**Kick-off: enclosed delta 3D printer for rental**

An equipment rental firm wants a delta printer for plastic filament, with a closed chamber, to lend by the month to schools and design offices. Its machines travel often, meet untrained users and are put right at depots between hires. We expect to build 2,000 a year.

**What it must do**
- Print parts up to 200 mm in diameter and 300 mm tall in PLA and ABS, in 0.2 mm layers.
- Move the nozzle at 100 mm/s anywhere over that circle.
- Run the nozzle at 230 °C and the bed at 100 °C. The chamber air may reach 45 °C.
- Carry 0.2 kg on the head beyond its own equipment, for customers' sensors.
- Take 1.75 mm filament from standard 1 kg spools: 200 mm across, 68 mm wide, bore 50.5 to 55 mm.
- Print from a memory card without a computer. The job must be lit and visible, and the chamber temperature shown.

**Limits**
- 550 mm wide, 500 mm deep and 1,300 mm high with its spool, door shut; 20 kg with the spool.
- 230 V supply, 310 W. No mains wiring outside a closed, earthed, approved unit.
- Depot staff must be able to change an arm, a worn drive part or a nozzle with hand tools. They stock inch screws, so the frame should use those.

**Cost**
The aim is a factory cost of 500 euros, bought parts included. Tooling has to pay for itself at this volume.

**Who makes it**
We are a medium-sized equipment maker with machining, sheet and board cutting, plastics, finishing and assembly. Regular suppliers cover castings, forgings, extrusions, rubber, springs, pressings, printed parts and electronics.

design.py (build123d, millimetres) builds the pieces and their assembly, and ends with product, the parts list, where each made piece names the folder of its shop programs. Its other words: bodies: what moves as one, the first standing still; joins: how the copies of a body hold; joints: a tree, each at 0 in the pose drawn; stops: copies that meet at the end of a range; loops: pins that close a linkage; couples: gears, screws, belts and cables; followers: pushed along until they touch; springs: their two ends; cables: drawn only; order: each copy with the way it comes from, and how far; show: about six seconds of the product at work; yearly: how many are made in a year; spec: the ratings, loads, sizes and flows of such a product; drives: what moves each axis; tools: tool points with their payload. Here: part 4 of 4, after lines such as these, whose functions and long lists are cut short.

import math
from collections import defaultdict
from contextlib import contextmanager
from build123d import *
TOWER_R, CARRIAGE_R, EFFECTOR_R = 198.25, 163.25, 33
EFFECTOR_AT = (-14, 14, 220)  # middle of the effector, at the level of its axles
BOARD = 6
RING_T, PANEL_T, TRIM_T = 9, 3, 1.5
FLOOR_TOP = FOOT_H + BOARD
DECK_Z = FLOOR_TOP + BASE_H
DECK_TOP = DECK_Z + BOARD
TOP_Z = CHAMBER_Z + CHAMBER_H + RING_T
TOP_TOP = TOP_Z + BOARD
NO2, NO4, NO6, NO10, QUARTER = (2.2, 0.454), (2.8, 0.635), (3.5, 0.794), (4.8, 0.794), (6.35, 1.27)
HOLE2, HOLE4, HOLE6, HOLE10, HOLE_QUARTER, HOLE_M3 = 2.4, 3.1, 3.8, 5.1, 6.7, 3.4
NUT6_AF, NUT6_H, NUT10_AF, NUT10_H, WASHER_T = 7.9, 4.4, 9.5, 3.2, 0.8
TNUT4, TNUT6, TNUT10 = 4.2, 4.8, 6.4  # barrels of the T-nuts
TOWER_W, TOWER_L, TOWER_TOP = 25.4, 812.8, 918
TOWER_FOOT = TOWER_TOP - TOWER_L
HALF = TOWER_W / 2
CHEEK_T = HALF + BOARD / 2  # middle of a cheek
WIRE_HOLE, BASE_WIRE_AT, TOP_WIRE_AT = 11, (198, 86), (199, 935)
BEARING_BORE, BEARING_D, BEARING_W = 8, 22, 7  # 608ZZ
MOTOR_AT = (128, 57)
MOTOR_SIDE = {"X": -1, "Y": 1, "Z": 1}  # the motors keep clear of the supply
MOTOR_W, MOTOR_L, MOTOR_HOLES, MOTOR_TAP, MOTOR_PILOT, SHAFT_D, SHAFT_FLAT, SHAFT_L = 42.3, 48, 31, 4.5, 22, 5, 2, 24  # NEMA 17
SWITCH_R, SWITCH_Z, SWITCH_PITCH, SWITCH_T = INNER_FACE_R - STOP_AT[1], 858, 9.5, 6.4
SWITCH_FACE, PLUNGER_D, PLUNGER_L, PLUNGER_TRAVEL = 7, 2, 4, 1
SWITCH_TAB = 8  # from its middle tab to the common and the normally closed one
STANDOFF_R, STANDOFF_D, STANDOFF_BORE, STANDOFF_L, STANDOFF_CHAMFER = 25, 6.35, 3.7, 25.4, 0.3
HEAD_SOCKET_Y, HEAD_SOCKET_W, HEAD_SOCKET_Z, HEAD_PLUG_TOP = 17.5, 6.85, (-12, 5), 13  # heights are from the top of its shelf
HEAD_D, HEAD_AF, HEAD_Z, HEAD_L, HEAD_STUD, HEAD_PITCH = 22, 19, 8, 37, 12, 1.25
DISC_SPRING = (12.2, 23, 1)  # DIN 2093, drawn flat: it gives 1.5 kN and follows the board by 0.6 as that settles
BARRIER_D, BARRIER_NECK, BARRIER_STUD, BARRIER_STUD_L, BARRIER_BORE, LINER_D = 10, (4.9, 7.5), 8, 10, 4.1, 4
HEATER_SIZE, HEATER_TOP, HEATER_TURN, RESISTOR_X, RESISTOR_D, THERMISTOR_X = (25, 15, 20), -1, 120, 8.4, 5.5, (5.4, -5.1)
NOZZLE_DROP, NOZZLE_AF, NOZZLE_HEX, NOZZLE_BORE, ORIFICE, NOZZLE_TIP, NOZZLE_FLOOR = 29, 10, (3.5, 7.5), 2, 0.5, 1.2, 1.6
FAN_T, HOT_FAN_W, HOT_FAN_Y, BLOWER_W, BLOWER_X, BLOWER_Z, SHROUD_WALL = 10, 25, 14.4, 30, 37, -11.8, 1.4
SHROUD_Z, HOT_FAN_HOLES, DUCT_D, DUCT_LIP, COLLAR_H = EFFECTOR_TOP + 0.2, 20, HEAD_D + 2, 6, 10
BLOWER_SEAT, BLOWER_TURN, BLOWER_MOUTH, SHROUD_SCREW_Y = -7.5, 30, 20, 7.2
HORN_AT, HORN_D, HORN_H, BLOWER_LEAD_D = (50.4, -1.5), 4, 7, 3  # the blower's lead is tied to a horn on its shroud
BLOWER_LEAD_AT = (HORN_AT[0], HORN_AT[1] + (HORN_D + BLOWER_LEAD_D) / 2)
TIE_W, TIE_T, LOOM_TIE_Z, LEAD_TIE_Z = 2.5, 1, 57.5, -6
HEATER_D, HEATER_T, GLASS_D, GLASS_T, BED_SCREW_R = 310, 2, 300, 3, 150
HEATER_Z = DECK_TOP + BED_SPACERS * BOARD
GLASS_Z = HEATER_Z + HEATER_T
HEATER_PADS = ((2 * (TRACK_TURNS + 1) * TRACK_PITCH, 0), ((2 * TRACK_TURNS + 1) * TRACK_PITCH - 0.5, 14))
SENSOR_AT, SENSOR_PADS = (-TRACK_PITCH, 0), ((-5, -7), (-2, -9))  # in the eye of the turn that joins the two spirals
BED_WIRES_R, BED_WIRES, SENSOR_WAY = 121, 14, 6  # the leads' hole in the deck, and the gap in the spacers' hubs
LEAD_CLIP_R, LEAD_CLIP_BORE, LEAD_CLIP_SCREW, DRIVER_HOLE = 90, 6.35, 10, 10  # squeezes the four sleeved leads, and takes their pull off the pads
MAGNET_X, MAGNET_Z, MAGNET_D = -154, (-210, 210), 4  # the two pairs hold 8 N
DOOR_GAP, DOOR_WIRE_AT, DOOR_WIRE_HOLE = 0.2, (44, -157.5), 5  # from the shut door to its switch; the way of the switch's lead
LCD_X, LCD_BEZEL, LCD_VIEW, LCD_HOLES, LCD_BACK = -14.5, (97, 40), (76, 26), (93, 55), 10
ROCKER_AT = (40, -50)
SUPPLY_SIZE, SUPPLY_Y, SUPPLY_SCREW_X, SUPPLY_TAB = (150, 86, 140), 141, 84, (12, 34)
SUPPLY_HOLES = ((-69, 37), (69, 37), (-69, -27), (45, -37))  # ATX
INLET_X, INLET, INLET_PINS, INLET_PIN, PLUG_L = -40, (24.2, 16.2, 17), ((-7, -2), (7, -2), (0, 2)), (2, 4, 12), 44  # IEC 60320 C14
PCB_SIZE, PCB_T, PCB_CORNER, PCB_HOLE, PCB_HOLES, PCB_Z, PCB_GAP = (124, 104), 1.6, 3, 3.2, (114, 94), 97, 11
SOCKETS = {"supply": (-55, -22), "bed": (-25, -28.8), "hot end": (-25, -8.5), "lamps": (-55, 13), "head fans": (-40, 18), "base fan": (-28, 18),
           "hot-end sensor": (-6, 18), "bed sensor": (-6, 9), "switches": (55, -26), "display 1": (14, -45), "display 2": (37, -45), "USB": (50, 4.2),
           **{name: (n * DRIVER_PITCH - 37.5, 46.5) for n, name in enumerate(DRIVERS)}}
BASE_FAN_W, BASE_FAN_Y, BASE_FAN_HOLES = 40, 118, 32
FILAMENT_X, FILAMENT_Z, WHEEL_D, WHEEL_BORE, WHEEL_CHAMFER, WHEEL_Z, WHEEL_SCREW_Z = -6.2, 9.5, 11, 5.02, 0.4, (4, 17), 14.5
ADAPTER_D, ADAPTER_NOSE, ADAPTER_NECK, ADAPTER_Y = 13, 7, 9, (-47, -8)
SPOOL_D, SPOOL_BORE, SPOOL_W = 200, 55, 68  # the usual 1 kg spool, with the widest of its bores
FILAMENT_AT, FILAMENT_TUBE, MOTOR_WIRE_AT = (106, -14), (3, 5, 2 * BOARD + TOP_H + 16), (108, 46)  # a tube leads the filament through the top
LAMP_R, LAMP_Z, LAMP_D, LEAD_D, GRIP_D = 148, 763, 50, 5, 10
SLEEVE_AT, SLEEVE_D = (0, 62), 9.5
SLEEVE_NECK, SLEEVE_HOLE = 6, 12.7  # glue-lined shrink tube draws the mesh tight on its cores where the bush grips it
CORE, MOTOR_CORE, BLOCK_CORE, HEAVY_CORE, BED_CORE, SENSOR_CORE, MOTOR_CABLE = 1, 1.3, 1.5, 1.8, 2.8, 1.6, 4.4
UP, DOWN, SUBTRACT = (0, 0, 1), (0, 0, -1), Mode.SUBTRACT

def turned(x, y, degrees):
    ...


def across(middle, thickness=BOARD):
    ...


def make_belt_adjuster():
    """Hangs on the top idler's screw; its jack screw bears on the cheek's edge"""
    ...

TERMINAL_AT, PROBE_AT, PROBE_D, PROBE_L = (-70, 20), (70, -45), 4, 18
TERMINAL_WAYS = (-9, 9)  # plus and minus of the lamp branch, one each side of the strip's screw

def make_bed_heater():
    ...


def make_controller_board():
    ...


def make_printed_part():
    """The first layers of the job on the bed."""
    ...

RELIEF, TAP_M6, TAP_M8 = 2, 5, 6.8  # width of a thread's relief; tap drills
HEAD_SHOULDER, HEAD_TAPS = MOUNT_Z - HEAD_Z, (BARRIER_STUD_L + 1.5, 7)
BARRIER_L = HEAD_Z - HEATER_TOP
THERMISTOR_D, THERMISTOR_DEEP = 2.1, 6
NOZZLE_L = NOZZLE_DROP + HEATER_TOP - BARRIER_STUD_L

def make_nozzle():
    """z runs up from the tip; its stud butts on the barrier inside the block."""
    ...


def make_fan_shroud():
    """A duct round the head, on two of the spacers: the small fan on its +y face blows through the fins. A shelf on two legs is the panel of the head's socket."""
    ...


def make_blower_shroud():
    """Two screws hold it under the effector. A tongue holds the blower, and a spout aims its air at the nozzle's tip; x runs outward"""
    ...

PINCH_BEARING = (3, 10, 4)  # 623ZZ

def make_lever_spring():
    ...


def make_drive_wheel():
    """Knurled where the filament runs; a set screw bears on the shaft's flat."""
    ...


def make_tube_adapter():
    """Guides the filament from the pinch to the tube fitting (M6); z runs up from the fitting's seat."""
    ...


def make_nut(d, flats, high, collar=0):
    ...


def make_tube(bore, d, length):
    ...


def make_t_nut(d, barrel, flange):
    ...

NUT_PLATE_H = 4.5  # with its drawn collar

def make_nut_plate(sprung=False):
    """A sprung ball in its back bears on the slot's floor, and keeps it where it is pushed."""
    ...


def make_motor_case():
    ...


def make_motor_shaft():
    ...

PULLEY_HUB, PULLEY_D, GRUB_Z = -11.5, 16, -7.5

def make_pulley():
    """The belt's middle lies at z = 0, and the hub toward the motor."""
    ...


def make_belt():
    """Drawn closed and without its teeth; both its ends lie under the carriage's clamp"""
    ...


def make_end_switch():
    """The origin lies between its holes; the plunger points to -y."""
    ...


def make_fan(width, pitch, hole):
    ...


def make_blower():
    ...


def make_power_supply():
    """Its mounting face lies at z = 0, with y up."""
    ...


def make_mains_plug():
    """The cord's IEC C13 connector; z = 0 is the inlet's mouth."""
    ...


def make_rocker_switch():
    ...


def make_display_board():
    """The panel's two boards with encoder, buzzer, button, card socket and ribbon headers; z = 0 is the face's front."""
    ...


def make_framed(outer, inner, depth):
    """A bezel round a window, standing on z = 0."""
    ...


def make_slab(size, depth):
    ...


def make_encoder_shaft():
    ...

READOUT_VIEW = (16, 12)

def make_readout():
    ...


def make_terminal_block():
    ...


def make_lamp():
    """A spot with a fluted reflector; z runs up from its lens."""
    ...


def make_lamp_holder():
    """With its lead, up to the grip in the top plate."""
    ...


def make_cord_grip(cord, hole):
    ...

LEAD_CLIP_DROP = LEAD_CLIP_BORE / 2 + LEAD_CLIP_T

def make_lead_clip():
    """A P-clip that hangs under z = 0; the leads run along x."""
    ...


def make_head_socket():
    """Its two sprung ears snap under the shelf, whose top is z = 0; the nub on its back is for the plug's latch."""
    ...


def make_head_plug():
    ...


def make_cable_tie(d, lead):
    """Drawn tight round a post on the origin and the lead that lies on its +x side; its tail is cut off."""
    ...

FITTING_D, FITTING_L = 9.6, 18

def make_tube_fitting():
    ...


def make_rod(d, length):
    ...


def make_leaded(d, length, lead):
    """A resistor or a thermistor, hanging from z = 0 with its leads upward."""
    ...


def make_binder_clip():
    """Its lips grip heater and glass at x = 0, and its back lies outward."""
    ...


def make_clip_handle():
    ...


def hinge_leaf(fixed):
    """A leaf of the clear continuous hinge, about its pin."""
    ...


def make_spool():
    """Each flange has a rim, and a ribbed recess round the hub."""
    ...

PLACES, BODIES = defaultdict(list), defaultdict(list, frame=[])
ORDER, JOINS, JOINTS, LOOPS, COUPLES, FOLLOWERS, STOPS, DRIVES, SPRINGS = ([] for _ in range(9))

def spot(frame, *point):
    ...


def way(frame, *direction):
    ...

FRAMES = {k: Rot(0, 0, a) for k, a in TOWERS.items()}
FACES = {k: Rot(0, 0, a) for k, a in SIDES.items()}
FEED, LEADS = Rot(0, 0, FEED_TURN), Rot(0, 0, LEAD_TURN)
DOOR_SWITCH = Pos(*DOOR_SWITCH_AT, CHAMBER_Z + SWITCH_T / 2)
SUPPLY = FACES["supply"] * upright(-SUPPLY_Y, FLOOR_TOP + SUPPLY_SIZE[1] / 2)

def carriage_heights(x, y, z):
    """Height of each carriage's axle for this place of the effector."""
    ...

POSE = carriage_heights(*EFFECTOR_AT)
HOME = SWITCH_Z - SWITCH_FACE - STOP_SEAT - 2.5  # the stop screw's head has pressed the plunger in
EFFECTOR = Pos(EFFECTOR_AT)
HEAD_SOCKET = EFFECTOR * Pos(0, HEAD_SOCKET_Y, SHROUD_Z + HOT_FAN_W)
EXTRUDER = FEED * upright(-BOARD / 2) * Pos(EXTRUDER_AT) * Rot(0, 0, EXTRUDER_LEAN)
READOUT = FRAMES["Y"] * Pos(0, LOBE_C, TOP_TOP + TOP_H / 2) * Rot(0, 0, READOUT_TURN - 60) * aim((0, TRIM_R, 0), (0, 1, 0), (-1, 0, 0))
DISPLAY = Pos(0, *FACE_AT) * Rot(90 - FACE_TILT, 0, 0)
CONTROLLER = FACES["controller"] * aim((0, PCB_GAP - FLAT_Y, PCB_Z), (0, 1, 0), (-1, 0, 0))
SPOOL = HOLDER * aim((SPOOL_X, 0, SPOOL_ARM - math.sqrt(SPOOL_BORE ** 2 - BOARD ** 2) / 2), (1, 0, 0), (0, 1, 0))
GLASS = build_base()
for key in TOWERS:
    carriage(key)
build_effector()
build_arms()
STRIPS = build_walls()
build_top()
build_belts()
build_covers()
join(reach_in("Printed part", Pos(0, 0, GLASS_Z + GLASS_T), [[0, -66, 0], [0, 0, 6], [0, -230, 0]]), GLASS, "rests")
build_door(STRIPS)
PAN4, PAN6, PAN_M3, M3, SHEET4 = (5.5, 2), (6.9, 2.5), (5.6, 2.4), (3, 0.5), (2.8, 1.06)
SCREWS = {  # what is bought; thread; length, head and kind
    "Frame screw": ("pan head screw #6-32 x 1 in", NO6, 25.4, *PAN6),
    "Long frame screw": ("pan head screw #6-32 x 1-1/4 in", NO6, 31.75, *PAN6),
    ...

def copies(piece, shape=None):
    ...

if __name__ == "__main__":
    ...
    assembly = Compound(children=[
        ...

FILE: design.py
        *copies("Nozzle", make_nozzle()),  # Nozzle
        *copies("Drive wheel", make_drive_wheel()),  # Drive wheel
        *copies("Tube adapter", make_tube_adapter()),  # Tube adapter
        *copies("Lever spring", make_lever_spring()),  # Lever spring
        *copies("Fan shroud", make_fan_shroud()),  # Fan shroud
        *copies("Blower shroud", make_blower_shroud()),  # Blower shroud
        *copies("Belt adjuster", make_belt_adjuster()),  # Belt adjuster
        *copies("Bed heater", make_bed_heater()),  # Bed heater
        *copies("Controller board", make_controller_board()),  # Controller board
        *copies("Motor case", make_motor_case()),  # Motor case
        *copies("Motor shaft", make_motor_shaft()),  # Motor shaft
        *copies("Pulley", make_pulley()),  # Pulley
        *copies("Belt", make_belt()),  # Belt
        *copies("Bearing inner ring", make_tube(BEARING_BORE, 12.5, BEARING_W)),  # Bearing inner ring
        *copies("Bearing outer ring", make_tube(12.6, BEARING_D, BEARING_W)),  # Bearing outer ring
        *copies("Pinch bearing inner ring", make_tube(PINCH_BEARING[0], 5.2, PINCH_BEARING[2])),  # Pinch bearing inner ring
        *copies("Pinch bearing outer ring", make_tube(5.3, *PINCH_BEARING[1:])),  # Pinch bearing outer ring
        *copies("End switch", make_end_switch()),  # End switch
        *copies("Switch plunger", make_rod(PLUNGER_D, PLUNGER_L)),  # Switch plunger
        *copies("Power supply", make_power_supply()),  # Power supply
        *copies("Mains plug", make_mains_plug()),  # Mains plug
        *copies("Power switch", make_rocker_switch()),  # Power switch

        *copies("Base fan", make_fan(BASE_FAN_W, BASE_FAN_HOLES, HOLE6)),  # Base fan
        *copies("Hot-end fan", make_fan(HOT_FAN_W, HOT_FAN_HOLES, 2.4)),  # Hot-end fan
        *copies("Blower", make_blower()),  # Blower
        *copies("Heating resistor", make_leaded(RESISTOR_D - 0.2, 16, 5)),  # Heating resistor
        *copies("Thermistor", make_leaded(THERMISTOR_D - 0.2, 4, 6)),  # Thermistor
        *copies("Liner", make_tube(NOZZLE_BORE, LINER_D, HEAD_Z + HEAD_L - 5 - HEATER_TOP + BARRIER_STUD_L)),  # Liner
        *copies("Tube fitting", make_tube_fitting()),  # Tube fitting
        *copies("Filament tube", make_tube(*FILAMENT_TUBE)),  # Filament tube
        *copies("Head socket", make_head_socket()),  # Head socket
        *copies("Head plug", make_head_plug()),  # Head plug
        *copies("Pinch nut", make_nut(3, 5.5, 2.4)),  # Pinch nut
        *copies("Hot-end nut", make_nut(HEAD_STUD, 18, 6)),  # Hot-end nut
        *copies("Disc spring", make_tube(*DISC_SPRING)),  # Disc spring
        *copies("Loom tie", make_cable_tie(FITTING_D, HEAVY_CORE)),  # Loom tie
        *copies("Lead tie", make_cable_tie(HORN_D, BLOWER_LEAD_D)),  # Lead tie
        *copies("Display board", make_display_board()),  # Display board
        *copies("Display bezel", make_framed(LCD_BEZEL, LCD_VIEW, LCD_BACK - 0.5)),  # Display bezel
        *copies("Display glass", make_slab(LCD_VIEW, LCD_BACK - 1)),  # Display glass
        *copies("Encoder shaft", make_encoder_shaft()),  # Encoder shaft
        *copies("Display spacer", make_tube(HOLE4, 5, LCD_BACK - PANEL_T)),  # Display spacer
        *copies("Board spacer", make_tube(HOLE4, 6.4, PCB_GAP)),  # Board spacer
        *copies("Readout", make_readout()),  # Readout
        *copies("Readout digits", make_slab(READOUT_VIEW, 0.9)),  # Readout digits
        *copies("Probe", make_rod(PROBE_D, PROBE_L)),  # Probe
        *copies("Terminal block", make_terminal_block()),  # Terminal block
        *copies("Lamp", make_lamp()),  # Lamp
        *copies("Lamp holder", make_lamp_holder()),  # Lamp holder
        *copies("Lead clip", make_lead_clip()),  # Lead clip
        *copies("Sleeve grip", make_cord_grip(SLEEVE_NECK, SLEEVE_HOLE)),  # Sleeve grip
        *copies("Cord grip", make_cord_grip(LEAD_D, GRIP_D)),  # Cord grip
        *copies("Glass", make_rod(GLASS_D, GLASS_T)),  # Glass
        *copies("Binder clip", make_binder_clip()),  # Binder clip
        *copies("Clip handle", make_clip_handle()),  # Clip handle
        *copies("Hinge jamb leaf", hinge_leaf(fixed=True)),  # Hinge jamb leaf
        *copies("Hinge door leaf", hinge_leaf(fixed=False)),  # Hinge door leaf
        *copies("Magnet", make_rod(MAGNET_D, 3)),  # Magnet
        *copies("Spool", make_spool()),  # Spool
        *copies("Printed part", make_printed_part()),  # Printed part
        *copies("Nut plate", make_nut_plate()),  # Nut plate
        *copies("Sprung nut plate", make_nut_plate(sprung=True)),  # Sprung nut plate
        *copies("Lock nut", make_nut(NO6[0], NUT6_AF, NUT6_H, 1.4)),  # Lock nut
        *copies("Nylon nut", make_nut(NO10[0], NUT10_AF, NUT10_H)),  # Nylon nut
        *copies("Switch nut", make_nut(NO2[0], 4.8, 1.6)),  # Switch nut
        *copies("Small T-nut", make_t_nut(NO4[0], TNUT4, 9.5)),  # Small T-nut
        *copies("Bed T-nut", make_t_nut(M3[0], TNUT4, 9.5)),  # Bed T-nut
        *copies("Carrier T-nut", make_t_nut(NO6[0], TNUT6, 9.5)),  # Carrier T-nut
        *copies("Cover T-nut", make_t_nut(NO10[0], TNUT10, 14)),  # Cover T-nut
        *copies("Washer", make_tube(4, 9.5, WASHER_T)),  # Washer
        *copies("Frame screw"),  # Frame screw
        *copies("Long frame screw"),  # Long frame screw
        *copies("Short frame screw"),  # Short frame screw
        *copies("Face screw"),  # Face screw
        *copies("Idler screw"),  # Idler screw
        *copies("Roller screw"),  # Roller screw
        *copies("Supply screw"),  # Supply screw
        *copies("Adjusting screw"),  # Adjusting screw
        *copies("Stop screw"),  # Stop screw
        *copies("Carrier screw, thread lock"),  # Carrier screw, thread lock
        *copies("Tower screw"),  # Tower screw
        *copies("Leg screw"),  # Leg screw
        *copies("Thumb screw"),  # Thumb screw
        *copies("Clamp screw, thread lock"),  # Clamp screw, thread lock
        *copies("Board screw"),  # Board screw
        *copies("Display screw"),  # Display screw
        *copies("Bed screw"),  # Bed screw
        *copies("Switch screw, thread lock"),  # Switch screw, thread lock
        *copies("Door switch screw, thread lock"),  # Door switch screw, thread lock
        *copies("Trim screw"),  # Trim screw
        *copies("Keeper screw"),  # Keeper screw
        *copies("Motor screw, thread lock"),  # Motor screw, thread lock
        *copies("Short motor screw, thread lock"),  # Short motor screw, thread lock
        *copies("Pivot screw, thread lock"),  # Pivot screw, thread lock
        *copies("Pinch screw, thread lock"),  # Pinch screw, thread lock
        *copies("Fan screw"),  # Fan screw
        *copies("Pulley set screw, thread lock"),  # Pulley set screw, thread lock
        *copies("Wheel set screw, thread lock"),  # Wheel set screw, thread lock
    ])


# ---------------------------------------------------------------- the product

MELAMINE, SMOKED, BLACK = "#1c1c1e plastic", "#0e0f12 plastic", "black plastic"
STEEL, NYLON = {"finish": "zinc steel", "material": "steel"}, {"finish": BLACK, "material": "PA6"}
STEPPER = "NEMA 17 stepper motor 42 x 48, 1.8 degrees, 1.7 A, 0.47 N m"
LCD = "20 x 4 LCD panel with rotary encoder, buzzer and SD socket, 5 V"
SWITCH = "home and door microswitch, 20 x 10, sprung pin plunger, 5 A"
TIE = "nylon cable tie 2.5 x 100"
THERMOMETER = "LED panel thermometer with probe, 12 V"


def made(name, material, finish, **more):
    return {name: {"folder": name.lower().replace(" ", "_").replace("-", "_"), "material": material, "finish": finish, **more}}


def thread(male, size, start, end):
    return {"male": male, "d": size[0], "pitch": size[1], "from": list(start), "to": list(end)}


def tapped(size, z0, z1, wide, high, x=0):
    return [thread(False, size, (x + u, v, z0), (x + u, v, z1)) for u in across(0, wide) for v in across(0, high)]


def unit(name, finish, grams, **more):
    return {"bought": name, "finish": finish, "grams": grams, **more}


def nut(name, size, z0, z1, **more):
    return {"bought": name, **STEEL, **more, "threads": [thread(False, size, (0, 0, z0), (0, 0, z1))]}


def screw(name, size, length, *_):
    if name.startswith(("ISO", "TAPPING")):
        return {"bought": name}
    cuts = -1 if "sheet-metal" in name or "forming" in name else 1
    look = NYLON if "nylon" in name else {**STEEL, "finish": "blackened steel"} if "black" in name else STEEL
    return {"bought": name, **look, "threads": [thread(True, (size[0], cuts * size[1]), (0, 0, 0), (0, 0, -length))]}


PIECES = {
    **made("Floor plate", "MDF", MELAMINE),
    **made("Deck", "MDF", MELAMINE),
    **made("Motor cheek", "MDF", MELAMINE),
    **made("Base post", "MDF", MELAMINE),
    **made("Supply plate", "MDF", MELAMINE),
    **made("Supply cover", "MDF", MELAMINE),
    **made("Controller cover", "MDF", MELAMINE),
    **made("Display frame", "MDF", MELAMINE),
    **made("Display wedge", "MDF", MELAMINE),
    **made("Bed spacer", "MDF", MELAMINE),
    **made("Top plate", "MDF", MELAMINE),
    **made("Lid", "MDF", MELAMINE),
    **made("Idler cheek", "MDF", MELAMINE),
    **made("Top post", "MDF", MELAMINE),
    **made("Spool post", "MDF", MELAMINE),
    **made("Spool brace", "MDF", MELAMINE),
    **made("Extruder bracket", "MDF", MELAMINE),
    **made("Inner plate", "MDF", MELAMINE),
    **made("Outer plate", "MDF", MELAMINE),
    **made("Hot-end plate", "MDF", MELAMINE),
    **made("Ring corner", "MDF", MELAMINE),
    **made("Ring bar", "MDF", MELAMINE),
    **made("Base trim", "acrylic", SMOKED),
    **made("Top trim", "acrylic", SMOKED),
    **made("Readout trim", "acrylic", SMOKED),
    **made("Face plate", "acrylic", "#23282e plastic"),
    **made("Display face", "acrylic", SMOKED),
    **made("Belt clamp", "PA6-GF30", BLACK),
    **made("Extruder cover", "acrylic", BLACK),
    **made("Side panel", "acrylic", "clear"),
    **made("Tower panel", "acrylic", "clear"),
    **made("Door", "acrylic", "clear"),
    **made("Corner strip", "PC", "clear"),
    **made("Rear trim", "ABS", "white plastic"),
    **made("Tower", "aluminium 6063-T6", "aluminium"),
    **made("Leg", "ABS", BLACK),
    **made("Foot pad", "TPE", "black rubber"),
    **made("Knob", "ABS", BLACK),
    **made("Roller sleeve", "acetal (POM)", BLACK),
    **made("Plain spacer", "acetal (POM)", BLACK),
    **made("Eccentric spacer", "acetal (POM)", BLACK),
    **made("Idler spacer", "acetal (POM)", BLACK),
    **made("Joint carrier", "PA6-GF30", BLACK),
    **made("Arm", "PA6-GF30", BLACK),
    **made("Effector", "PA6-GF30", BLACK),
    **made("Extruder body", "PA6-GF30", BLACK),
    **made("Extruder lever", "PA6-GF30", "#c0202a plastic"),
    **made("Handwheel", "acetal (POM)", "#ece6dc plastic"),
    **made("Axle", "stainless steel 304", "stainless steel"),
    **made("Joint block", "aluminium 6061-T6", "aluminium"),
    **made("Axle clip", "stainless spring steel 301", "stainless steel", flexible=True),
    **made("Hot-end spacer", "aluminium 6061-T6", "aluminium"),
    **made("Hot-end head", "aluminium 6061-T6", "aluminium", threads=[thread(False, (8, 1.25), (0, 0, 0), (0, 0, HEAD_TAPS[0])), thread(True, (HEAD_STUD, HEAD_PITCH), (0, 0, HEAD_SHOULDER + RELIEF), (0, 0, HEAD_L))]),
    **made("Thermal barrier", "stainless steel 303", "stainless steel", threads=[thread(True, (8, 1.25), (0, 0, z0), (0, 0, z1)) for z0, z1 in ((0, -BARRIER_STUD_L), (BARRIER_L + RELIEF, BARRIER_L + BARRIER_STUD_L))]),
    **made("Heater block", "aluminium 6061-T6", "aluminium", threads=[thread(False, (8, 1.25), (0, 0, 0), (0, 0, -HEATER_SIZE[2]))]),
    **made("Nozzle", "brass C360", "brass", threads=[thread(True, (8, 1.25), (0, 0, NOZZLE_HEX[1] + RELIEF), (0, 0, NOZZLE_L))]),
    **made("Drive wheel", "stainless steel 303", "stainless steel"),
    **made("Tube adapter", "aluminium 6061-T6", "aluminium"),
    **made("Lever spring", "stainless steel 304", "stainless steel"),
    **made("Fan shroud", "ABS", BLACK),
    **made("Blower shroud", "ABS", BLACK),
    **made("Belt adjuster", "PA6-GF30", BLACK),
    **made("Bed heater", "FR4", "#f2a340 plastic"),
    **made("Controller board", "FR4", "green plastic"),
    "Motor case": unit(STEPPER, "black paint", 345, threads=tapped((3, 0.5), 0, -MOTOR_TAP, MOTOR_HOLES, MOTOR_HOLES)),
    "Motor shaft": unit(STEPPER, "steel", 11),
    "Pulley": unit("GT2 pulley, 20 teeth, 2 mm pitch, 5 mm bore", "aluminium", 6, threads=[thread(False, (3, 0.5), (*turned(2.5, 0, a), GRUB_Z), (*turned(8, 0, a), GRUB_Z)) for a in (0, 90)]),
    "Belt": unit("GT2 toothed belt, 2 mm pitch, 6 mm wide, glass cord", "black rubber", 16, material="rubber CR"),
    "Bearing inner ring": {"bought": "BEARING 608"},
    "Bearing outer ring": {"bought": "BEARING 608"},
    "Pinch bearing inner ring": {"bought": "BEARING 623"},
    "Pinch bearing outer ring": {"bought": "BEARING 623"},
    "End switch": unit(SWITCH, BLACK, 2),
    "Switch plunger": unit(SWITCH, "red plastic", 0.1),
    "Power supply": unit("ATX power supply, 100-240 V, 450 W, 12 V 30 A, earthed steel case with fuse and IEC inlet", "zinc steel", 1400, threads=[thread(False, NO6, (*at, 0), (*at, -8)) for at in SUPPLY_HOLES]),
    "Mains plug": unit("mains cord 3 x 1 mm2 with earth, moulded IEC C13 plug with strain relief", BLACK, 30, material="PVC"),
    "Power switch": {"bought": "SWITCH rocker", "finish": BLACK},
    "Base fan": unit("fan 40 x 10, 12 V 1 W", BLACK, 14),
    "Hot-end fan": unit("fan 25 x 10, 12 V 0.8 W", BLACK, 7),
    "Blower": unit("blower fan 30 x 10, 12 V 1 W", BLACK, 8),
    "Heating resistor": unit("vitreous heating resistor 6.8 ohm, 12 V 21 W, bedded in high-temperature cement", "#2f5a3c paint", 1, material="ceramic"),
    "Thermistor": unit("glass thermistor 100 k, sleeved, bedded in high-temperature cement", "clear", 0.1, material="glass"),
    "Liner": unit("PTFE tube 4 x 2", "white plastic", 1, material="PTFE"),
    "Tube fitting": unit("push fitting for 4 mm tube, M6", "brass", 6, threads=[thread(True, (6, 1), (0, 0, 0), (0, 0, -5))]),
    "Filament tube": unit("PTFE tube 5 x 3", "white plastic", 2, material="PTFE"),
    "Head socket": unit("keyed 4-way panel socket, 3 mm pitch, 8.5 A, with snap-in ears for 1.4 to 2.5 mm", BLACK, 1, material="PA6"),
    "Head plug": unit("keyed 4-way plug, 3 mm pitch, 8.5 A, with latch and crimps that grip the insulation", BLACK, 1, material="PA6"),
    "Pinch nut": {"bought": "ISO4032 M3"},
    "Hot-end nut": {"bought": "ISO4035 M12x1.25"},
    "Disc spring": unit("disc spring washer DIN 2093, 23 x 12.2 x 1", "zinc steel", 2.3, material="spring steel"),
    "Loom tie": unit(TIE, BLACK, 0.2, material="PA6", flexible=True),
    "Lead tie": unit(TIE, BLACK, 0.1, material="PA6", flexible=True),
    "Display board": unit(LCD, "#1a1a1a plastic", 75, threads=tapped(NO4, -LCD_BACK, -LCD_BACK - 6, *LCD_HOLES, LCD_X)),
    "Display bezel": unit(LCD, "black paint", 15),
    "Display glass": unit(LCD, "#1550f0 plastic", 35),
    "Encoder shaft": unit(LCD, "aluminium", 1),
    "Display spacer": unit("nylon spacer 5 x 3.1 x 7", BLACK, 0.1, material="PA6"),
    "Board spacer": unit("nylon spacer 6.4 x 3.1 x 11", "white plastic", 0.3, material="PA6"),
    "Readout": unit(THERMOMETER, BLACK, 10),
    "Readout digits": unit(THERMOMETER, "#2a6cff plastic", 1),
    "Probe": unit("temperature probe of the panel thermometer, 4 x 18", "stainless steel", 1),
    "Terminal block": unit("screw terminal strip, 4 ways, 10 A", "white plastic", 12),
    "Lamp": unit("MR16 LED reflector lamp 12 V 5 W", "#fff6e0 plastic", 38, material="glass"),
    "Lamp holder": unit("GU5.3 lamp holder with two-core lead", BLACK, 22),
    "Lead clip": unit("nylon P-clip, 1/4 in", "white plastic", 1, material="PA6"),
    "Sleeve grip": unit("strain-relief bush for 6 mm cord", BLACK, 2, material="PA6"),
    "Cord grip": unit("strain-relief bush for 5 mm cord", BLACK, 1, material="PA6"),
    "Glass": unit("borosilicate glass 300 x 3", "clear", 473, material="glass"),
    "Binder clip": unit("binder clip 19 mm", "blackened steel", 1.6, material="spring steel", flexible=True),
    "Clip handle": unit("binder clip 19 mm", "chrome", 0.5, material="spring steel", flexible=True),
    "Hinge jamb leaf": unit("clear acrylic continuous hinge", "clear", 32, material="acrylic"),
    "Hinge door leaf": unit("clear acrylic continuous hinge", "clear", 28, material="acrylic"),
    "Magnet": {"bought": "MAGNET 4x3"},
    "Spool": unit("spool of 1.75 mm ABS filament", BLACK, 750, material="ABS", prop=True),
    "Printed part": unit("workpiece, the job being printed", "#3a3a3c plastic", 35, material="ABS", prop=True),
    "Nut plate": nut("T-slot nut plate 1/4-20", QUARTER, 0, NUT_PLATE_H),
    "Sprung nut plate": nut("T-slot nut plate 1/4-20 with sprung ball", QUARTER, 0, NUT_PLATE_H),
    "Lock nut": nut("nylon-insert lock nut #6-32", NO6, 0, NUT6_H),
    "Nylon nut": nut("nylon nut #10-32", NO10, 0, NUT10_H, **NYLON),
    "Switch nut": nut("hexagon nut #2-56", NO2, 0, 1.6),
    "Small T-nut": nut("pronged T-nut #4-40", NO4, WASHER_T, -5),
    "Bed T-nut": nut("pronged T-nut M3", M3, WASHER_T, -5),
    "Carrier T-nut": nut("pronged T-nut #6-32", NO6, WASHER_T, -5),
    "Cover T-nut": nut("pronged T-nut #10-32", NO10, WASHER_T, -5),
    "Washer": {"bought": "flat washer #6", **STEEL},
    **{piece: screw(*sizes) for piece, sizes in SCREWS.items()},
}


def nozzle_to(x, y, z, seconds, feed=0):
    heights = carriage_heights(x, y, GLASS_Z + GLASS_T + NOZZLE_DROP + z)
    return {"move": {**{f"tower {k}": round(min(h, HOME) - POSE[k], 2) for k, h in heights.items()}, "extruder": feed}, "seconds": seconds, "steady": True}


BUILD_H = HOME - carriage_heights(0, 0, GLASS_Z + GLASS_T + NOZZLE_DROP)["Z"]
PERIMETER = [turned(62, 0, a) for a in range(150, 511, 45)] + [turned(90, 0, 150)] + [turned(115, 0, a) for a in range(150, 511, 30)]


def station(frame, point, heading=None, body="frame"):
    return [body, spot(frame, *point), heading and way(frame, *heading)]


def headed(stations):
    """Where a station gives no heading, the cable runs on from the station before to the next."""
    through = []
    for n, (body, point, heading) in enumerate(stations):
        chords = [(Vector(b[1]) - Vector(a[1])).normalized() for a, b in zip(stations[max(n - 1, 0):n + 1], stations[max(n, 1):n + 2])]
        through.append([body, point, [round(v, 3) for v in (Vector(heading) if heading else sum(chords, Vector())).normalized()]])
    return through


def cable(d, finish, *stations):
    return {"d": d, "finish": finish, "through": headed(stations)}


def lay(stations, u, v):
    """The stations of a core that has its seat at u, v in the section of a run, which doesn't twist."""
    through, laid = headed(stations), []
    before = Vector(through[0][2])
    side = before.cross(Vector(3, 2, 0.5)).normalized()
    for body, point, heading in through:
        ahead = Vector(heading)
        side, before = side - (before + ahead) * side.dot(ahead) / (1 + before.dot(ahead)), ahead
        laid.append([body, spot(Pos(side * u + ahead.cross(side) * v), *point), heading])
    return laid


def abreast(d, *stations, count=2):
    """The ways of cores that lie side by side."""
    return [lay(stations, d * (n - (count - 1) / 2), 0) for n in range(count)]


def seated(stations, seats):
    return [lay(stations, *seat) for seat in seats]


def cores(d, finishes, *runs):
    """Loose cores, each joined up from its way in every run."""
    return [cable(d, finish, *[at for way in ways for at in way]) for finish, *ways in zip(finishes, *runs)]


def pair(*stations, d=CORE):
    return cores(d, PAIR, abreast(d, *stations))


def back(stations):
    return [[body, point, heading and [-v for v in heading]] for body, point, heading in reversed(stations)]


def free(*point):
    return station(Pos(), point)


def moving(point, heading=None):
    return station(EFFECTOR, point, heading, "effector")


def plugged(name, high=10, y=0, x=0):
    """Where a lead leaves its plug on the controller."""
    return [station(CONTROLLER, (SOCKETS[name][0] + x, SOCKETS[name][1] + y, PCB_T + z), UP) for z in (high, high + 6)]


def climb(k, low, high, seats):
    """In by the wire hole of the base's cheek on one side, up a tower's bore, and out by that of the top."""
    tower, r, ins, out = FRAMES[k], TOWER_R, BASE_WIRE_AT[1], TOP_WIRE_AT[1]
    return seated([station(tower, (low * 48, 150, 112), (0, 1, -0.4)), station(tower, (low * 44, r - 20, ins + 4), (0, 1, -0.4)), station(tower, (low * CHEEK_T, r, ins), (-low, 0, 0.2)),
                   station(tower, (0, r, TOWER_FOOT), UP), station(tower, (0, r, TOWER_TOP), UP), station(tower, (high * CHEEK_T, r, out), (high, 0, 0.1)),
                   station(tower, (high * 42, r - 22, out + 3), (0, -1, 0)), station(tower, (high * 42, 125, out + 3), (0, -1, 0))], seats)


def motor_lead(k, *between):
    socket = (MOTOR_SIDE[k] * (HALF + BOARD + MOTOR_L - 5), MOTOR_AT[0], MOTOR_AT[1] + MOTOR_W / 2 + 4)
    return cable(MOTOR_CABLE, WIRE, *plugged(f"motor {k}"), *between, station(FRAMES[k], socket, DOWN))


def switch_lead(k, n, *between):
    """One core ends on the common tab and one on the normally closed tab, so that a broken core reads as a pressed switch."""
    tabs = [(HALF - SWITCH_T / 2, SWITCH_R + s * SWITCH_TAB) for s in (-1, 1)]
    down = [station(FRAMES[k], (6, 112, 945), (0, 1, 0)), station(FRAMES[k], (7, 148, 938)), station(FRAMES[k], (*tabs[0], TOP_TOP), DOWN)]
    return cores(CORE, PAIR, abreast(CORE, *plugged("switches", 10, 4 * ("YXZ".index(k) - 1)), free(70, -5, 101 + 4 * n), free(-20, -85, 117 + 3 * n)),
                 climb("X", -1, -1, IN_BORE[2 * n:2 * n + 2]), abreast(CORE, *between, *down), [[station(FRAMES[k], (*tab, SWITCH_Z + 7), DOWN)] for tab in tabs])


def under_bed(point, heading=None):
    return station(LEADS, point, heading)


def in_clip(y=0, z=0):
    """Outward through the clip under the deck."""
    return [under_bed((LEAD_CLIP_R + x, y, DECK_Z - LEAD_CLIP_DROP + z), (1, 0, 0)) for x in (-9, 9)]


def at_head(x, y, z):
    """Where a core leaves the head's plug or socket."""
    return station(HEAD_SOCKET, (x, y, z), DOWN, "effector")


def at_tie(d, turn):
    """Where a core lies on the back of the tube fitting, under the tie."""
    return moving((*turned(0, (FITTING_D + d) / 2, turn), LOOM_TIE_Z), DOWN)


def to_plug(d, turn, x, y):
    """From the tie, in an easy S, to a pole of the head's plug."""
    tie, pole = at_tie(d, turn), at_head(x, y, HEAD_PLUG_TOP)
    return [tie, ["effector", [round((a + b) / 2, 4) for a, b in zip(tie[1], pole[1])], [0, 1, -0.28]], pole]


def at_block(x, y, z=3.6, heading=None):
    """A place over the heater block."""
    return station(EFFECTOR * Rot(0, 0, HEATER_TURN), (x, y, HEATER_TOP + z), heading, "effector")


def at_blower(point, heading=None):
    return station(EFFECTOR * Rot(0, 0, BLOWER_TURN), point, heading, "effector")


def from_terminal(y):
    """Where a pair leaves the terminal strip: red its plus way, black its minus way. Each way has a clamp toward -y and one toward +y."""
    return [[station(Pos(*TERMINAL_AT), (x, y, TOP_TOP + 12), UP)] for x in TERMINAL_WAYS]


WIRE, RED, WHITE = "black rubber", "#c8281e plastic", "white plastic"
PAIR, PTFE_PAIR, PHASES = (RED, WIRE), (RED, BLACK), (RED, "#1e50c8 plastic", "#1e8c3c plastic", WIRE)
IN_BORE = [turned(1.8, 0, a) for a in range(0, 360, 45)]  # seats of eight thin cores; no bore is more than 40 % full
IN_LOOM = {"heater": ((-0.9, 0), (0.9, 0)), "sensor": ((0, -1.1), (0, 1.1)), "fan": ((-1, 1.45), (1, 1.45)), "blower": ((-1, -1.45), (1, -1.45))}
NECK = [station(Pos(SLEEVE_AT), (0, 0, z), DOWN) for z in (TOP_TOP + 8, TOP_Z - 8)]
SLEEVE = [NECK[1], station(Pos(), (4, 54, 750), DOWN), station(Pos(), (-12, 36, 690), (-0.6, -0.66, -0.45)),
          moving((-14, -4, 132), (0.64, 0.66, -0.4))]  # 610 long, 25 more than the front of the bed asks; its end is tied to the filament's tube
LOOM = [*NECK, SLEEVE[1], *lay(SLEEVE[2:], 0, -2.2)]  # the cores lie beside that tube
TAIL = moving((0, 12, 110), (0.3, 0.2, -1))
FAN_PLUG = [moving(at, (-0.72, 0.42, -0.55)) for at in ((-21, 12, 78), (-33, 19, 69))]
BLOWER_BOW = [at_blower((22, 4, 124), (1, -0.2, -0.35)), at_blower((50, 1, 70), DOWN), at_blower((*BLOWER_LEAD_AT, LEAD_TIE_Z - 3), DOWN)]  # a small bow midway between two towers, where no arm comes
RESISTOR_LEADS = across(RESISTOR_X, (RESISTOR_D - 0.2) / 2)

# Rails. Mains, 100-240 V, ends in the supply's own fused inlet. 12 V 30 A from the supply feeds the controller (22 A at most, three 12 A poles each way) and there:
#   bed rail, 15 A fuse: bed heater, 13 A cold and 10 A hot, by a MOSFET, two 12 A poles each way and two 14 AWG leads; its thermistor on analogue input 1, 24 AWG
#   heat rail, 7.5 A fuse: two heating resistors in parallel, 3.5 A, by two MOSFETs in series, each on its own output, so that the second cuts a runaway;
#     two 18 AWG cores, and two 26 AWG of their thermistor (analogue input 0), up tower Z to the plug on the head, and from there 20 and 26 AWG in PTFE
#     fan branch, 0.5 A resettable fuse: hot-end fan and blower, each by a MOSFET with a diode, 26 AWG up tower Y; base fan
#     lamp branch, 2 A resettable fuse: three lamps and the thermometer, 1.3 A, 22 AWG up tower X
#   motor rail, 5 A fuse: motors X, Y and Z and the extruder, each by a driver soldered to the board's planes (TMC2226, 2 A rms, 2.8 A peak),
#     1.27 A rms a phase as rated and 1.7 A at most, 22 AWG: jacketed in the base, and four loose cores up tower Y to the extruder
#   5 V 1 A from a converter on the motor rail: processor, display (two ribbons), three home switches (26 AWG up tower X) and the door switch (26 AWG)
# The door switch's normally open contact, closed by the shut door, feeds the gates of the heaters' MOSFETs and of the tower motors' step lines.
# A depot's plug on the controller bridges it for the nozzle's heater alone.
# Only loose cores climb the towers; their contacts are crimped on after they are threaded.
# Apart from the motors' and the ribbons', no two sockets of the controller are alike.
# The steppers have no brakes or encoders. The rocker opens the supply's enable line, which cuts every drive and heater.
CABLES = [
    cable(7, WIRE, station(SUPPLY, (INLET_X, 0, PLUG_L), UP), station(SUPPLY, (INLET_X - 25, -35, PLUG_L + 45)), station(Pos(), (-130, 250, 3.6), (0.6, 1, 0)),
          station(Pos(), (-20, 330, 3.6), (1, 0.5, 0))),
    cable(6, WIRE, station(SUPPLY, (-20, 0, -SUPPLY_SIZE[2]), DOWN), station(Pos(), (56, 40, 72), (0.4, 1, 0.05)), *back(plugged("supply", 12))),
    cable(2.4, WIRE, station(SUPPLY, (0, -14, -SUPPLY_SIZE[2]), DOWN), free(32, -40, 54), free(40, -140, 58), free(40, -168, 55), station(DISPLAY, (*ROCKER_AT, -17.1), UP)),
    *[cable(1, "grey plastic", *plugged(name, 9), free(80 + x / 2, 20 - x, 62), free(34 + x, -45, 84), station(DISPLAY, (x, 0, -LCD_BACK - 15), UP))
      for name, x in (("display 1", -13), ("display 2", 13))],
    *pair(*plugged("base fan"), station(FACES["controller"], (28, -112, 80)), station(FACES["controller"], (18, -BASE_FAN_Y, FLOOR_TOP + FAN_T), DOWN)),
    *[cable(BED_CORE, finish, *plugged("bed", 12, -5 * s), under_bed((66, 16 - 2 * s, 120)), *in_clip(s * BED_CORE / 2), under_bed((BED_WIRES_R, 1.6 * s, DECK_Z + 3), (1, 0.2 + 0.2 * s, 1)),
            under_bed((*pad, HEATER_Z), (1, pad[1] / 12, 1))) for finish, s, pad in zip(PAIR, (-1, 1), HEATER_PADS)],
    *[cable(SENSOR_CORE, WHITE, *plugged("bed sensor", 10, 0, 1.25 * s), under_bed((72 - 2 * s, 14, 140)), *in_clip(0, 1.9 * s), under_bed((BED_WIRES_R - 2, -4.2 * s, DECK_Z + 3), (0.3, 0, 1)),
            *[under_bed((x, -s, HEATER_Z - 4), (-1, 0, 0)) for x in (BED_WIRES_R - 12, 20)], under_bed((*pad, HEATER_Z), (-1, -0.4, 0.6))) for s, pad in zip((1, -1), SENSOR_PADS[::-1])],
    cable(LEAD_CLIP_BORE, WHITE, *in_clip()),  # glass-braid sleeve
    motor_lead("X", free(40, -25, 145), free(-62, -100, 122)), motor_lead("Y", free(66, -15, 142), free(62, -88, 125)), motor_lead("Z", free(72, 98, 132)),
    *cores(MOTOR_CORE, PHASES, abreast(MOTOR_CORE, *plugged("extruder"), free(100, 10, 135), count=4), climb("Y", -1, -1, IN_BORE[:4]),
           abreast(MOTOR_CORE, free(84, 44, 942), *[station(FEED, (*MOTOR_WIRE_AT, z), DOWN) for z in (TOP_TOP, TOP_Z - 10)],
                   station(EXTRUDER, (0, MOTOR_W / 2 + 4, 5 - MOTOR_L), (0, -1, 0)), count=4)),
    *switch_lead("X", 0, free(-70, -68, 945)), *switch_lead("Y", 1, free(0, -72, 945)), *switch_lead("Z", 2, free(-30, -20, 948), free(-26, 72, 948)),
    *cores(CORE, PAIR, abreast(CORE, *plugged("switches", 10, -8), free(66, -12, 90), free(46, -90, 112), free(44, -145, 140),
                               *[station(Pos(*DOOR_WIRE_AT), (0, 0, z), UP) for z in (DECK_Z, DECK_TOP + 5)], station(DOOR_SWITCH, (16, 13.8, 1.3), (-1, -0.3, 0))),
           [[station(DOOR_SWITCH, (x, 7, 0), (0, -1, 0))] for x in (SWITCH_TAB, 0)]),  # to the common and the normally open tab
    *cores(MOTOR_CORE, PAIR, abreast(MOTOR_CORE, *plugged("lamps", 12), free(45, 60, 128), free(-30, -80, 128)), climb("X", -1, 1, IN_BORE[6:]),
           abreast(MOTOR_CORE, station(Pos(), (-100, 5, 942), (1, 1, 0))), [back(end) for end in from_terminal(-4)]),
    *[core for side, y, between in (("front", -5.5, (-45, -5, 955)), ("controller", 4, (10, 35, 957)), ("supply", 5.5, (-90, 40, 945)))
      for core in cores(MOTOR_CORE, PAIR, from_terminal(y),
                        abreast(MOTOR_CORE, free(*between), station(FACES[side], (0, 14 - LAMP_R, 942)), station(FACES[side], (0, -LAMP_R, TOP_TOP + 8), DOWN)))],
    *cores(CORE, PAIR, from_terminal(2.5), abreast(CORE, free(-30, 5, 952), free(80, -115, 945), station(READOUT, (0, 0, -14), UP))),
    *pair(station(READOUT, (6, 0, -14), DOWN), free(72, -88, 950), station(Pos(PROBE_AT), (0, 0, TOP_TOP + 2), DOWN)),
    *cores(HEAVY_CORE, PAIR, abreast(HEAVY_CORE, *plugged("hot end", 12), free(66, 96, 104)), climb("Z", 1, 1, IN_LOOM["heater"]), seated([*LOOM, TAIL], IN_LOOM["heater"]),
           [to_plug(HEAVY_CORE, -9 * s, 1.5 * s, -1.5) for s in (-1, 1)]),
    *cores(CORE, (WHITE, WHITE), abreast(CORE, *plugged("hot-end sensor"), free(74, 92, 114)), climb("Z", 1, 1, IN_LOOM["sensor"]), seated([*LOOM, TAIL], IN_LOOM["sensor"]),
           [to_plug(CORE, -30 - 6 * s, 1.5 * s, 1.5) for s in (-1, 1)]),
    *[cable(BLOCK_CORE, finish, at_head(1.5 * s, -1.5, HEAD_SOCKET_Z[0]), moving((1.5 * s - 2, 15.4, 7), (-0.1, -0.36, -1)), at_block(x, 0, 2.8, (-0.8, 0.65, -0.3)))
      for finish, s, x in zip(PTFE_PAIR, (-1, 1), RESISTOR_LEADS[::-1])],
    *[cable(BLOCK_CORE, finish, at_block(x, 0, 1.8, (-1, y / 3.6, 0)), at_block(0, y, 1.8), at_block(-x, 0, 1.8, (-1, -y / 3.6, 0))) for finish, x, y in zip(PTFE_PAIR, RESISTOR_LEADS[::-1], (6, -3.6))],
    *[cable(CORE, WHITE, at_head(1.5 * s, 1.5, HEAD_SOCKET_Z[0]), moving((3 + 0.7 * s, 15.2, 7), (0, -0.3, -1)), at_block(THERMISTOR_X[0] - 0.5 * s, THERMISTOR_X[1], 3.6, (-1, 0.6, 0))) for s in (-1, 1)],
    *cores(CORE, PAIR, abreast(CORE, *plugged("head fans", 10, 0, -2.5), free(75, 3, 122)), climb("Y", -1, -1, IN_BORE[4:6]), seated([*LOOM, TAIL], IN_LOOM["fan"]),
           [[at_tie(CORE, turn)] for turn in (24, 36)],
           abreast(CORE, moving((-7.5, 6.5, 51.3), (-1, 0.4, 0)), moving((-12, 8, 56), UP), moving((-12.5, 8, 74), (-0.2, 0.1, 1)), *FAN_PLUG, moving((-40, 23, 45), DOWN),
                   *[station(EFFECTOR * FRAMES["X"], (x, HOT_FAN_Y + FAN_T - 3, SHROUD_Z + HOT_FAN_W - 5), (-1, 0, 0), "effector") for x in (STANDOFF_R, HOT_FAN_W / 2)])),
    cable(4, "#c8801e plastic", *FAN_PLUG),
    *cores(CORE, PAIR, abreast(CORE, *plugged("head fans", 10, 0, 2.5), free(75, 7, 122)), climb("Y", -1, -1, IN_BORE[6:]), seated(LOOM, IN_LOOM["blower"]),
           abreast(CORE, *BLOWER_BOW, at_blower((*BLOWER_LEAD_AT, BLOWER_Z), DOWN))),
    cable(BLOWER_LEAD_D, "#b4b0a8 plastic", lay(LOOM, 0, IN_LOOM["blower"][0][1])[-1], *BLOWER_BOW),  # stiff sleeve of the blower's lead
    cable(SLEEVE_NECK, WIRE, *NECK), cable(5, WIRE, LOOM[-1], TAIL),  # shrink tubes at the ends of the mesh
    cable(SLEEVE_D, "#202022 rubber", *SLEEVE),  # mesh sleeve
    cable(LINER_D, WHITE, station(EXTRUDER, (FILAMENT_X, ADAPTER_Y[0] - FITTING_L, FILAMENT_Z), (0, -1, 0)), free(28, 40, 714), *lay(SLEEVE[2:], 0, 2.4),
          moving((0, 0, HEAD_Z + HEAD_L + FITTING_L + 14), DOWN), moving((0, 0, HEAD_Z + HEAD_L + FITTING_L), DOWN)),  # PTFE tube from the extruder
    cable(1.75, BLACK, station(SPOOL, (-62.9, 0, SPOOL_W / 2), (0, -1, 0)), *[station(FEED, (*FILAMENT_AT, TOP_Z - 10 + z), DOWN) for z in (FILAMENT_TUBE[2], 0)],
          *[station(EXTRUDER, (FILAMENT_X, y, FILAMENT_Z), (0, -1, 0)) for y in (32, ADAPTER_Y[1])]),  # filament
]

product = {
    "name": "Enclosed linear delta 3D printer robot ()",
    "yearly": 2000,
    "pieces": PIECES,
    "bodies": dict(BODIES),
    "joins": JOINS,
    "joints": JOINTS,
    "loops": LOOPS,
    "couples": COUPLES,
    "followers": FOLLOWERS,
    "stops": STOPS,
    "springs": SPRINGS,
    "drives": DRIVES,
    "tools": [{"on": "Nozzle-1", "at": spot(EFFECTOR, 0, 0, -NOZZLE_DROP), "payload_kg": 0.2}],
    "cables": CABLES,
    "order": ORDER,
    "show": [{"light": True, "seconds": 0.3},
             *[nozzle_to(x, y, 6, 0.15 if n else 0.3, 20 * (n + 1)) for n, (x, y) in enumerate(PERIMETER)],
             nozzle_to(0, 0, 60, 0.7, 480), nozzle_to(0, 0, 0.72 * BUILD_H, 1, 480), nozzle_to(*EFFECTOR_AT[:2], 3, 1.1, 0)],
    "spec": {"grams": 16500,
             "volts": 230, "watts": 310, "hot": {"Heating resistor-1": 260, "Heating resistor-2": 260, "Heater block-1": 230, "Bed heater-1": 100}},
}
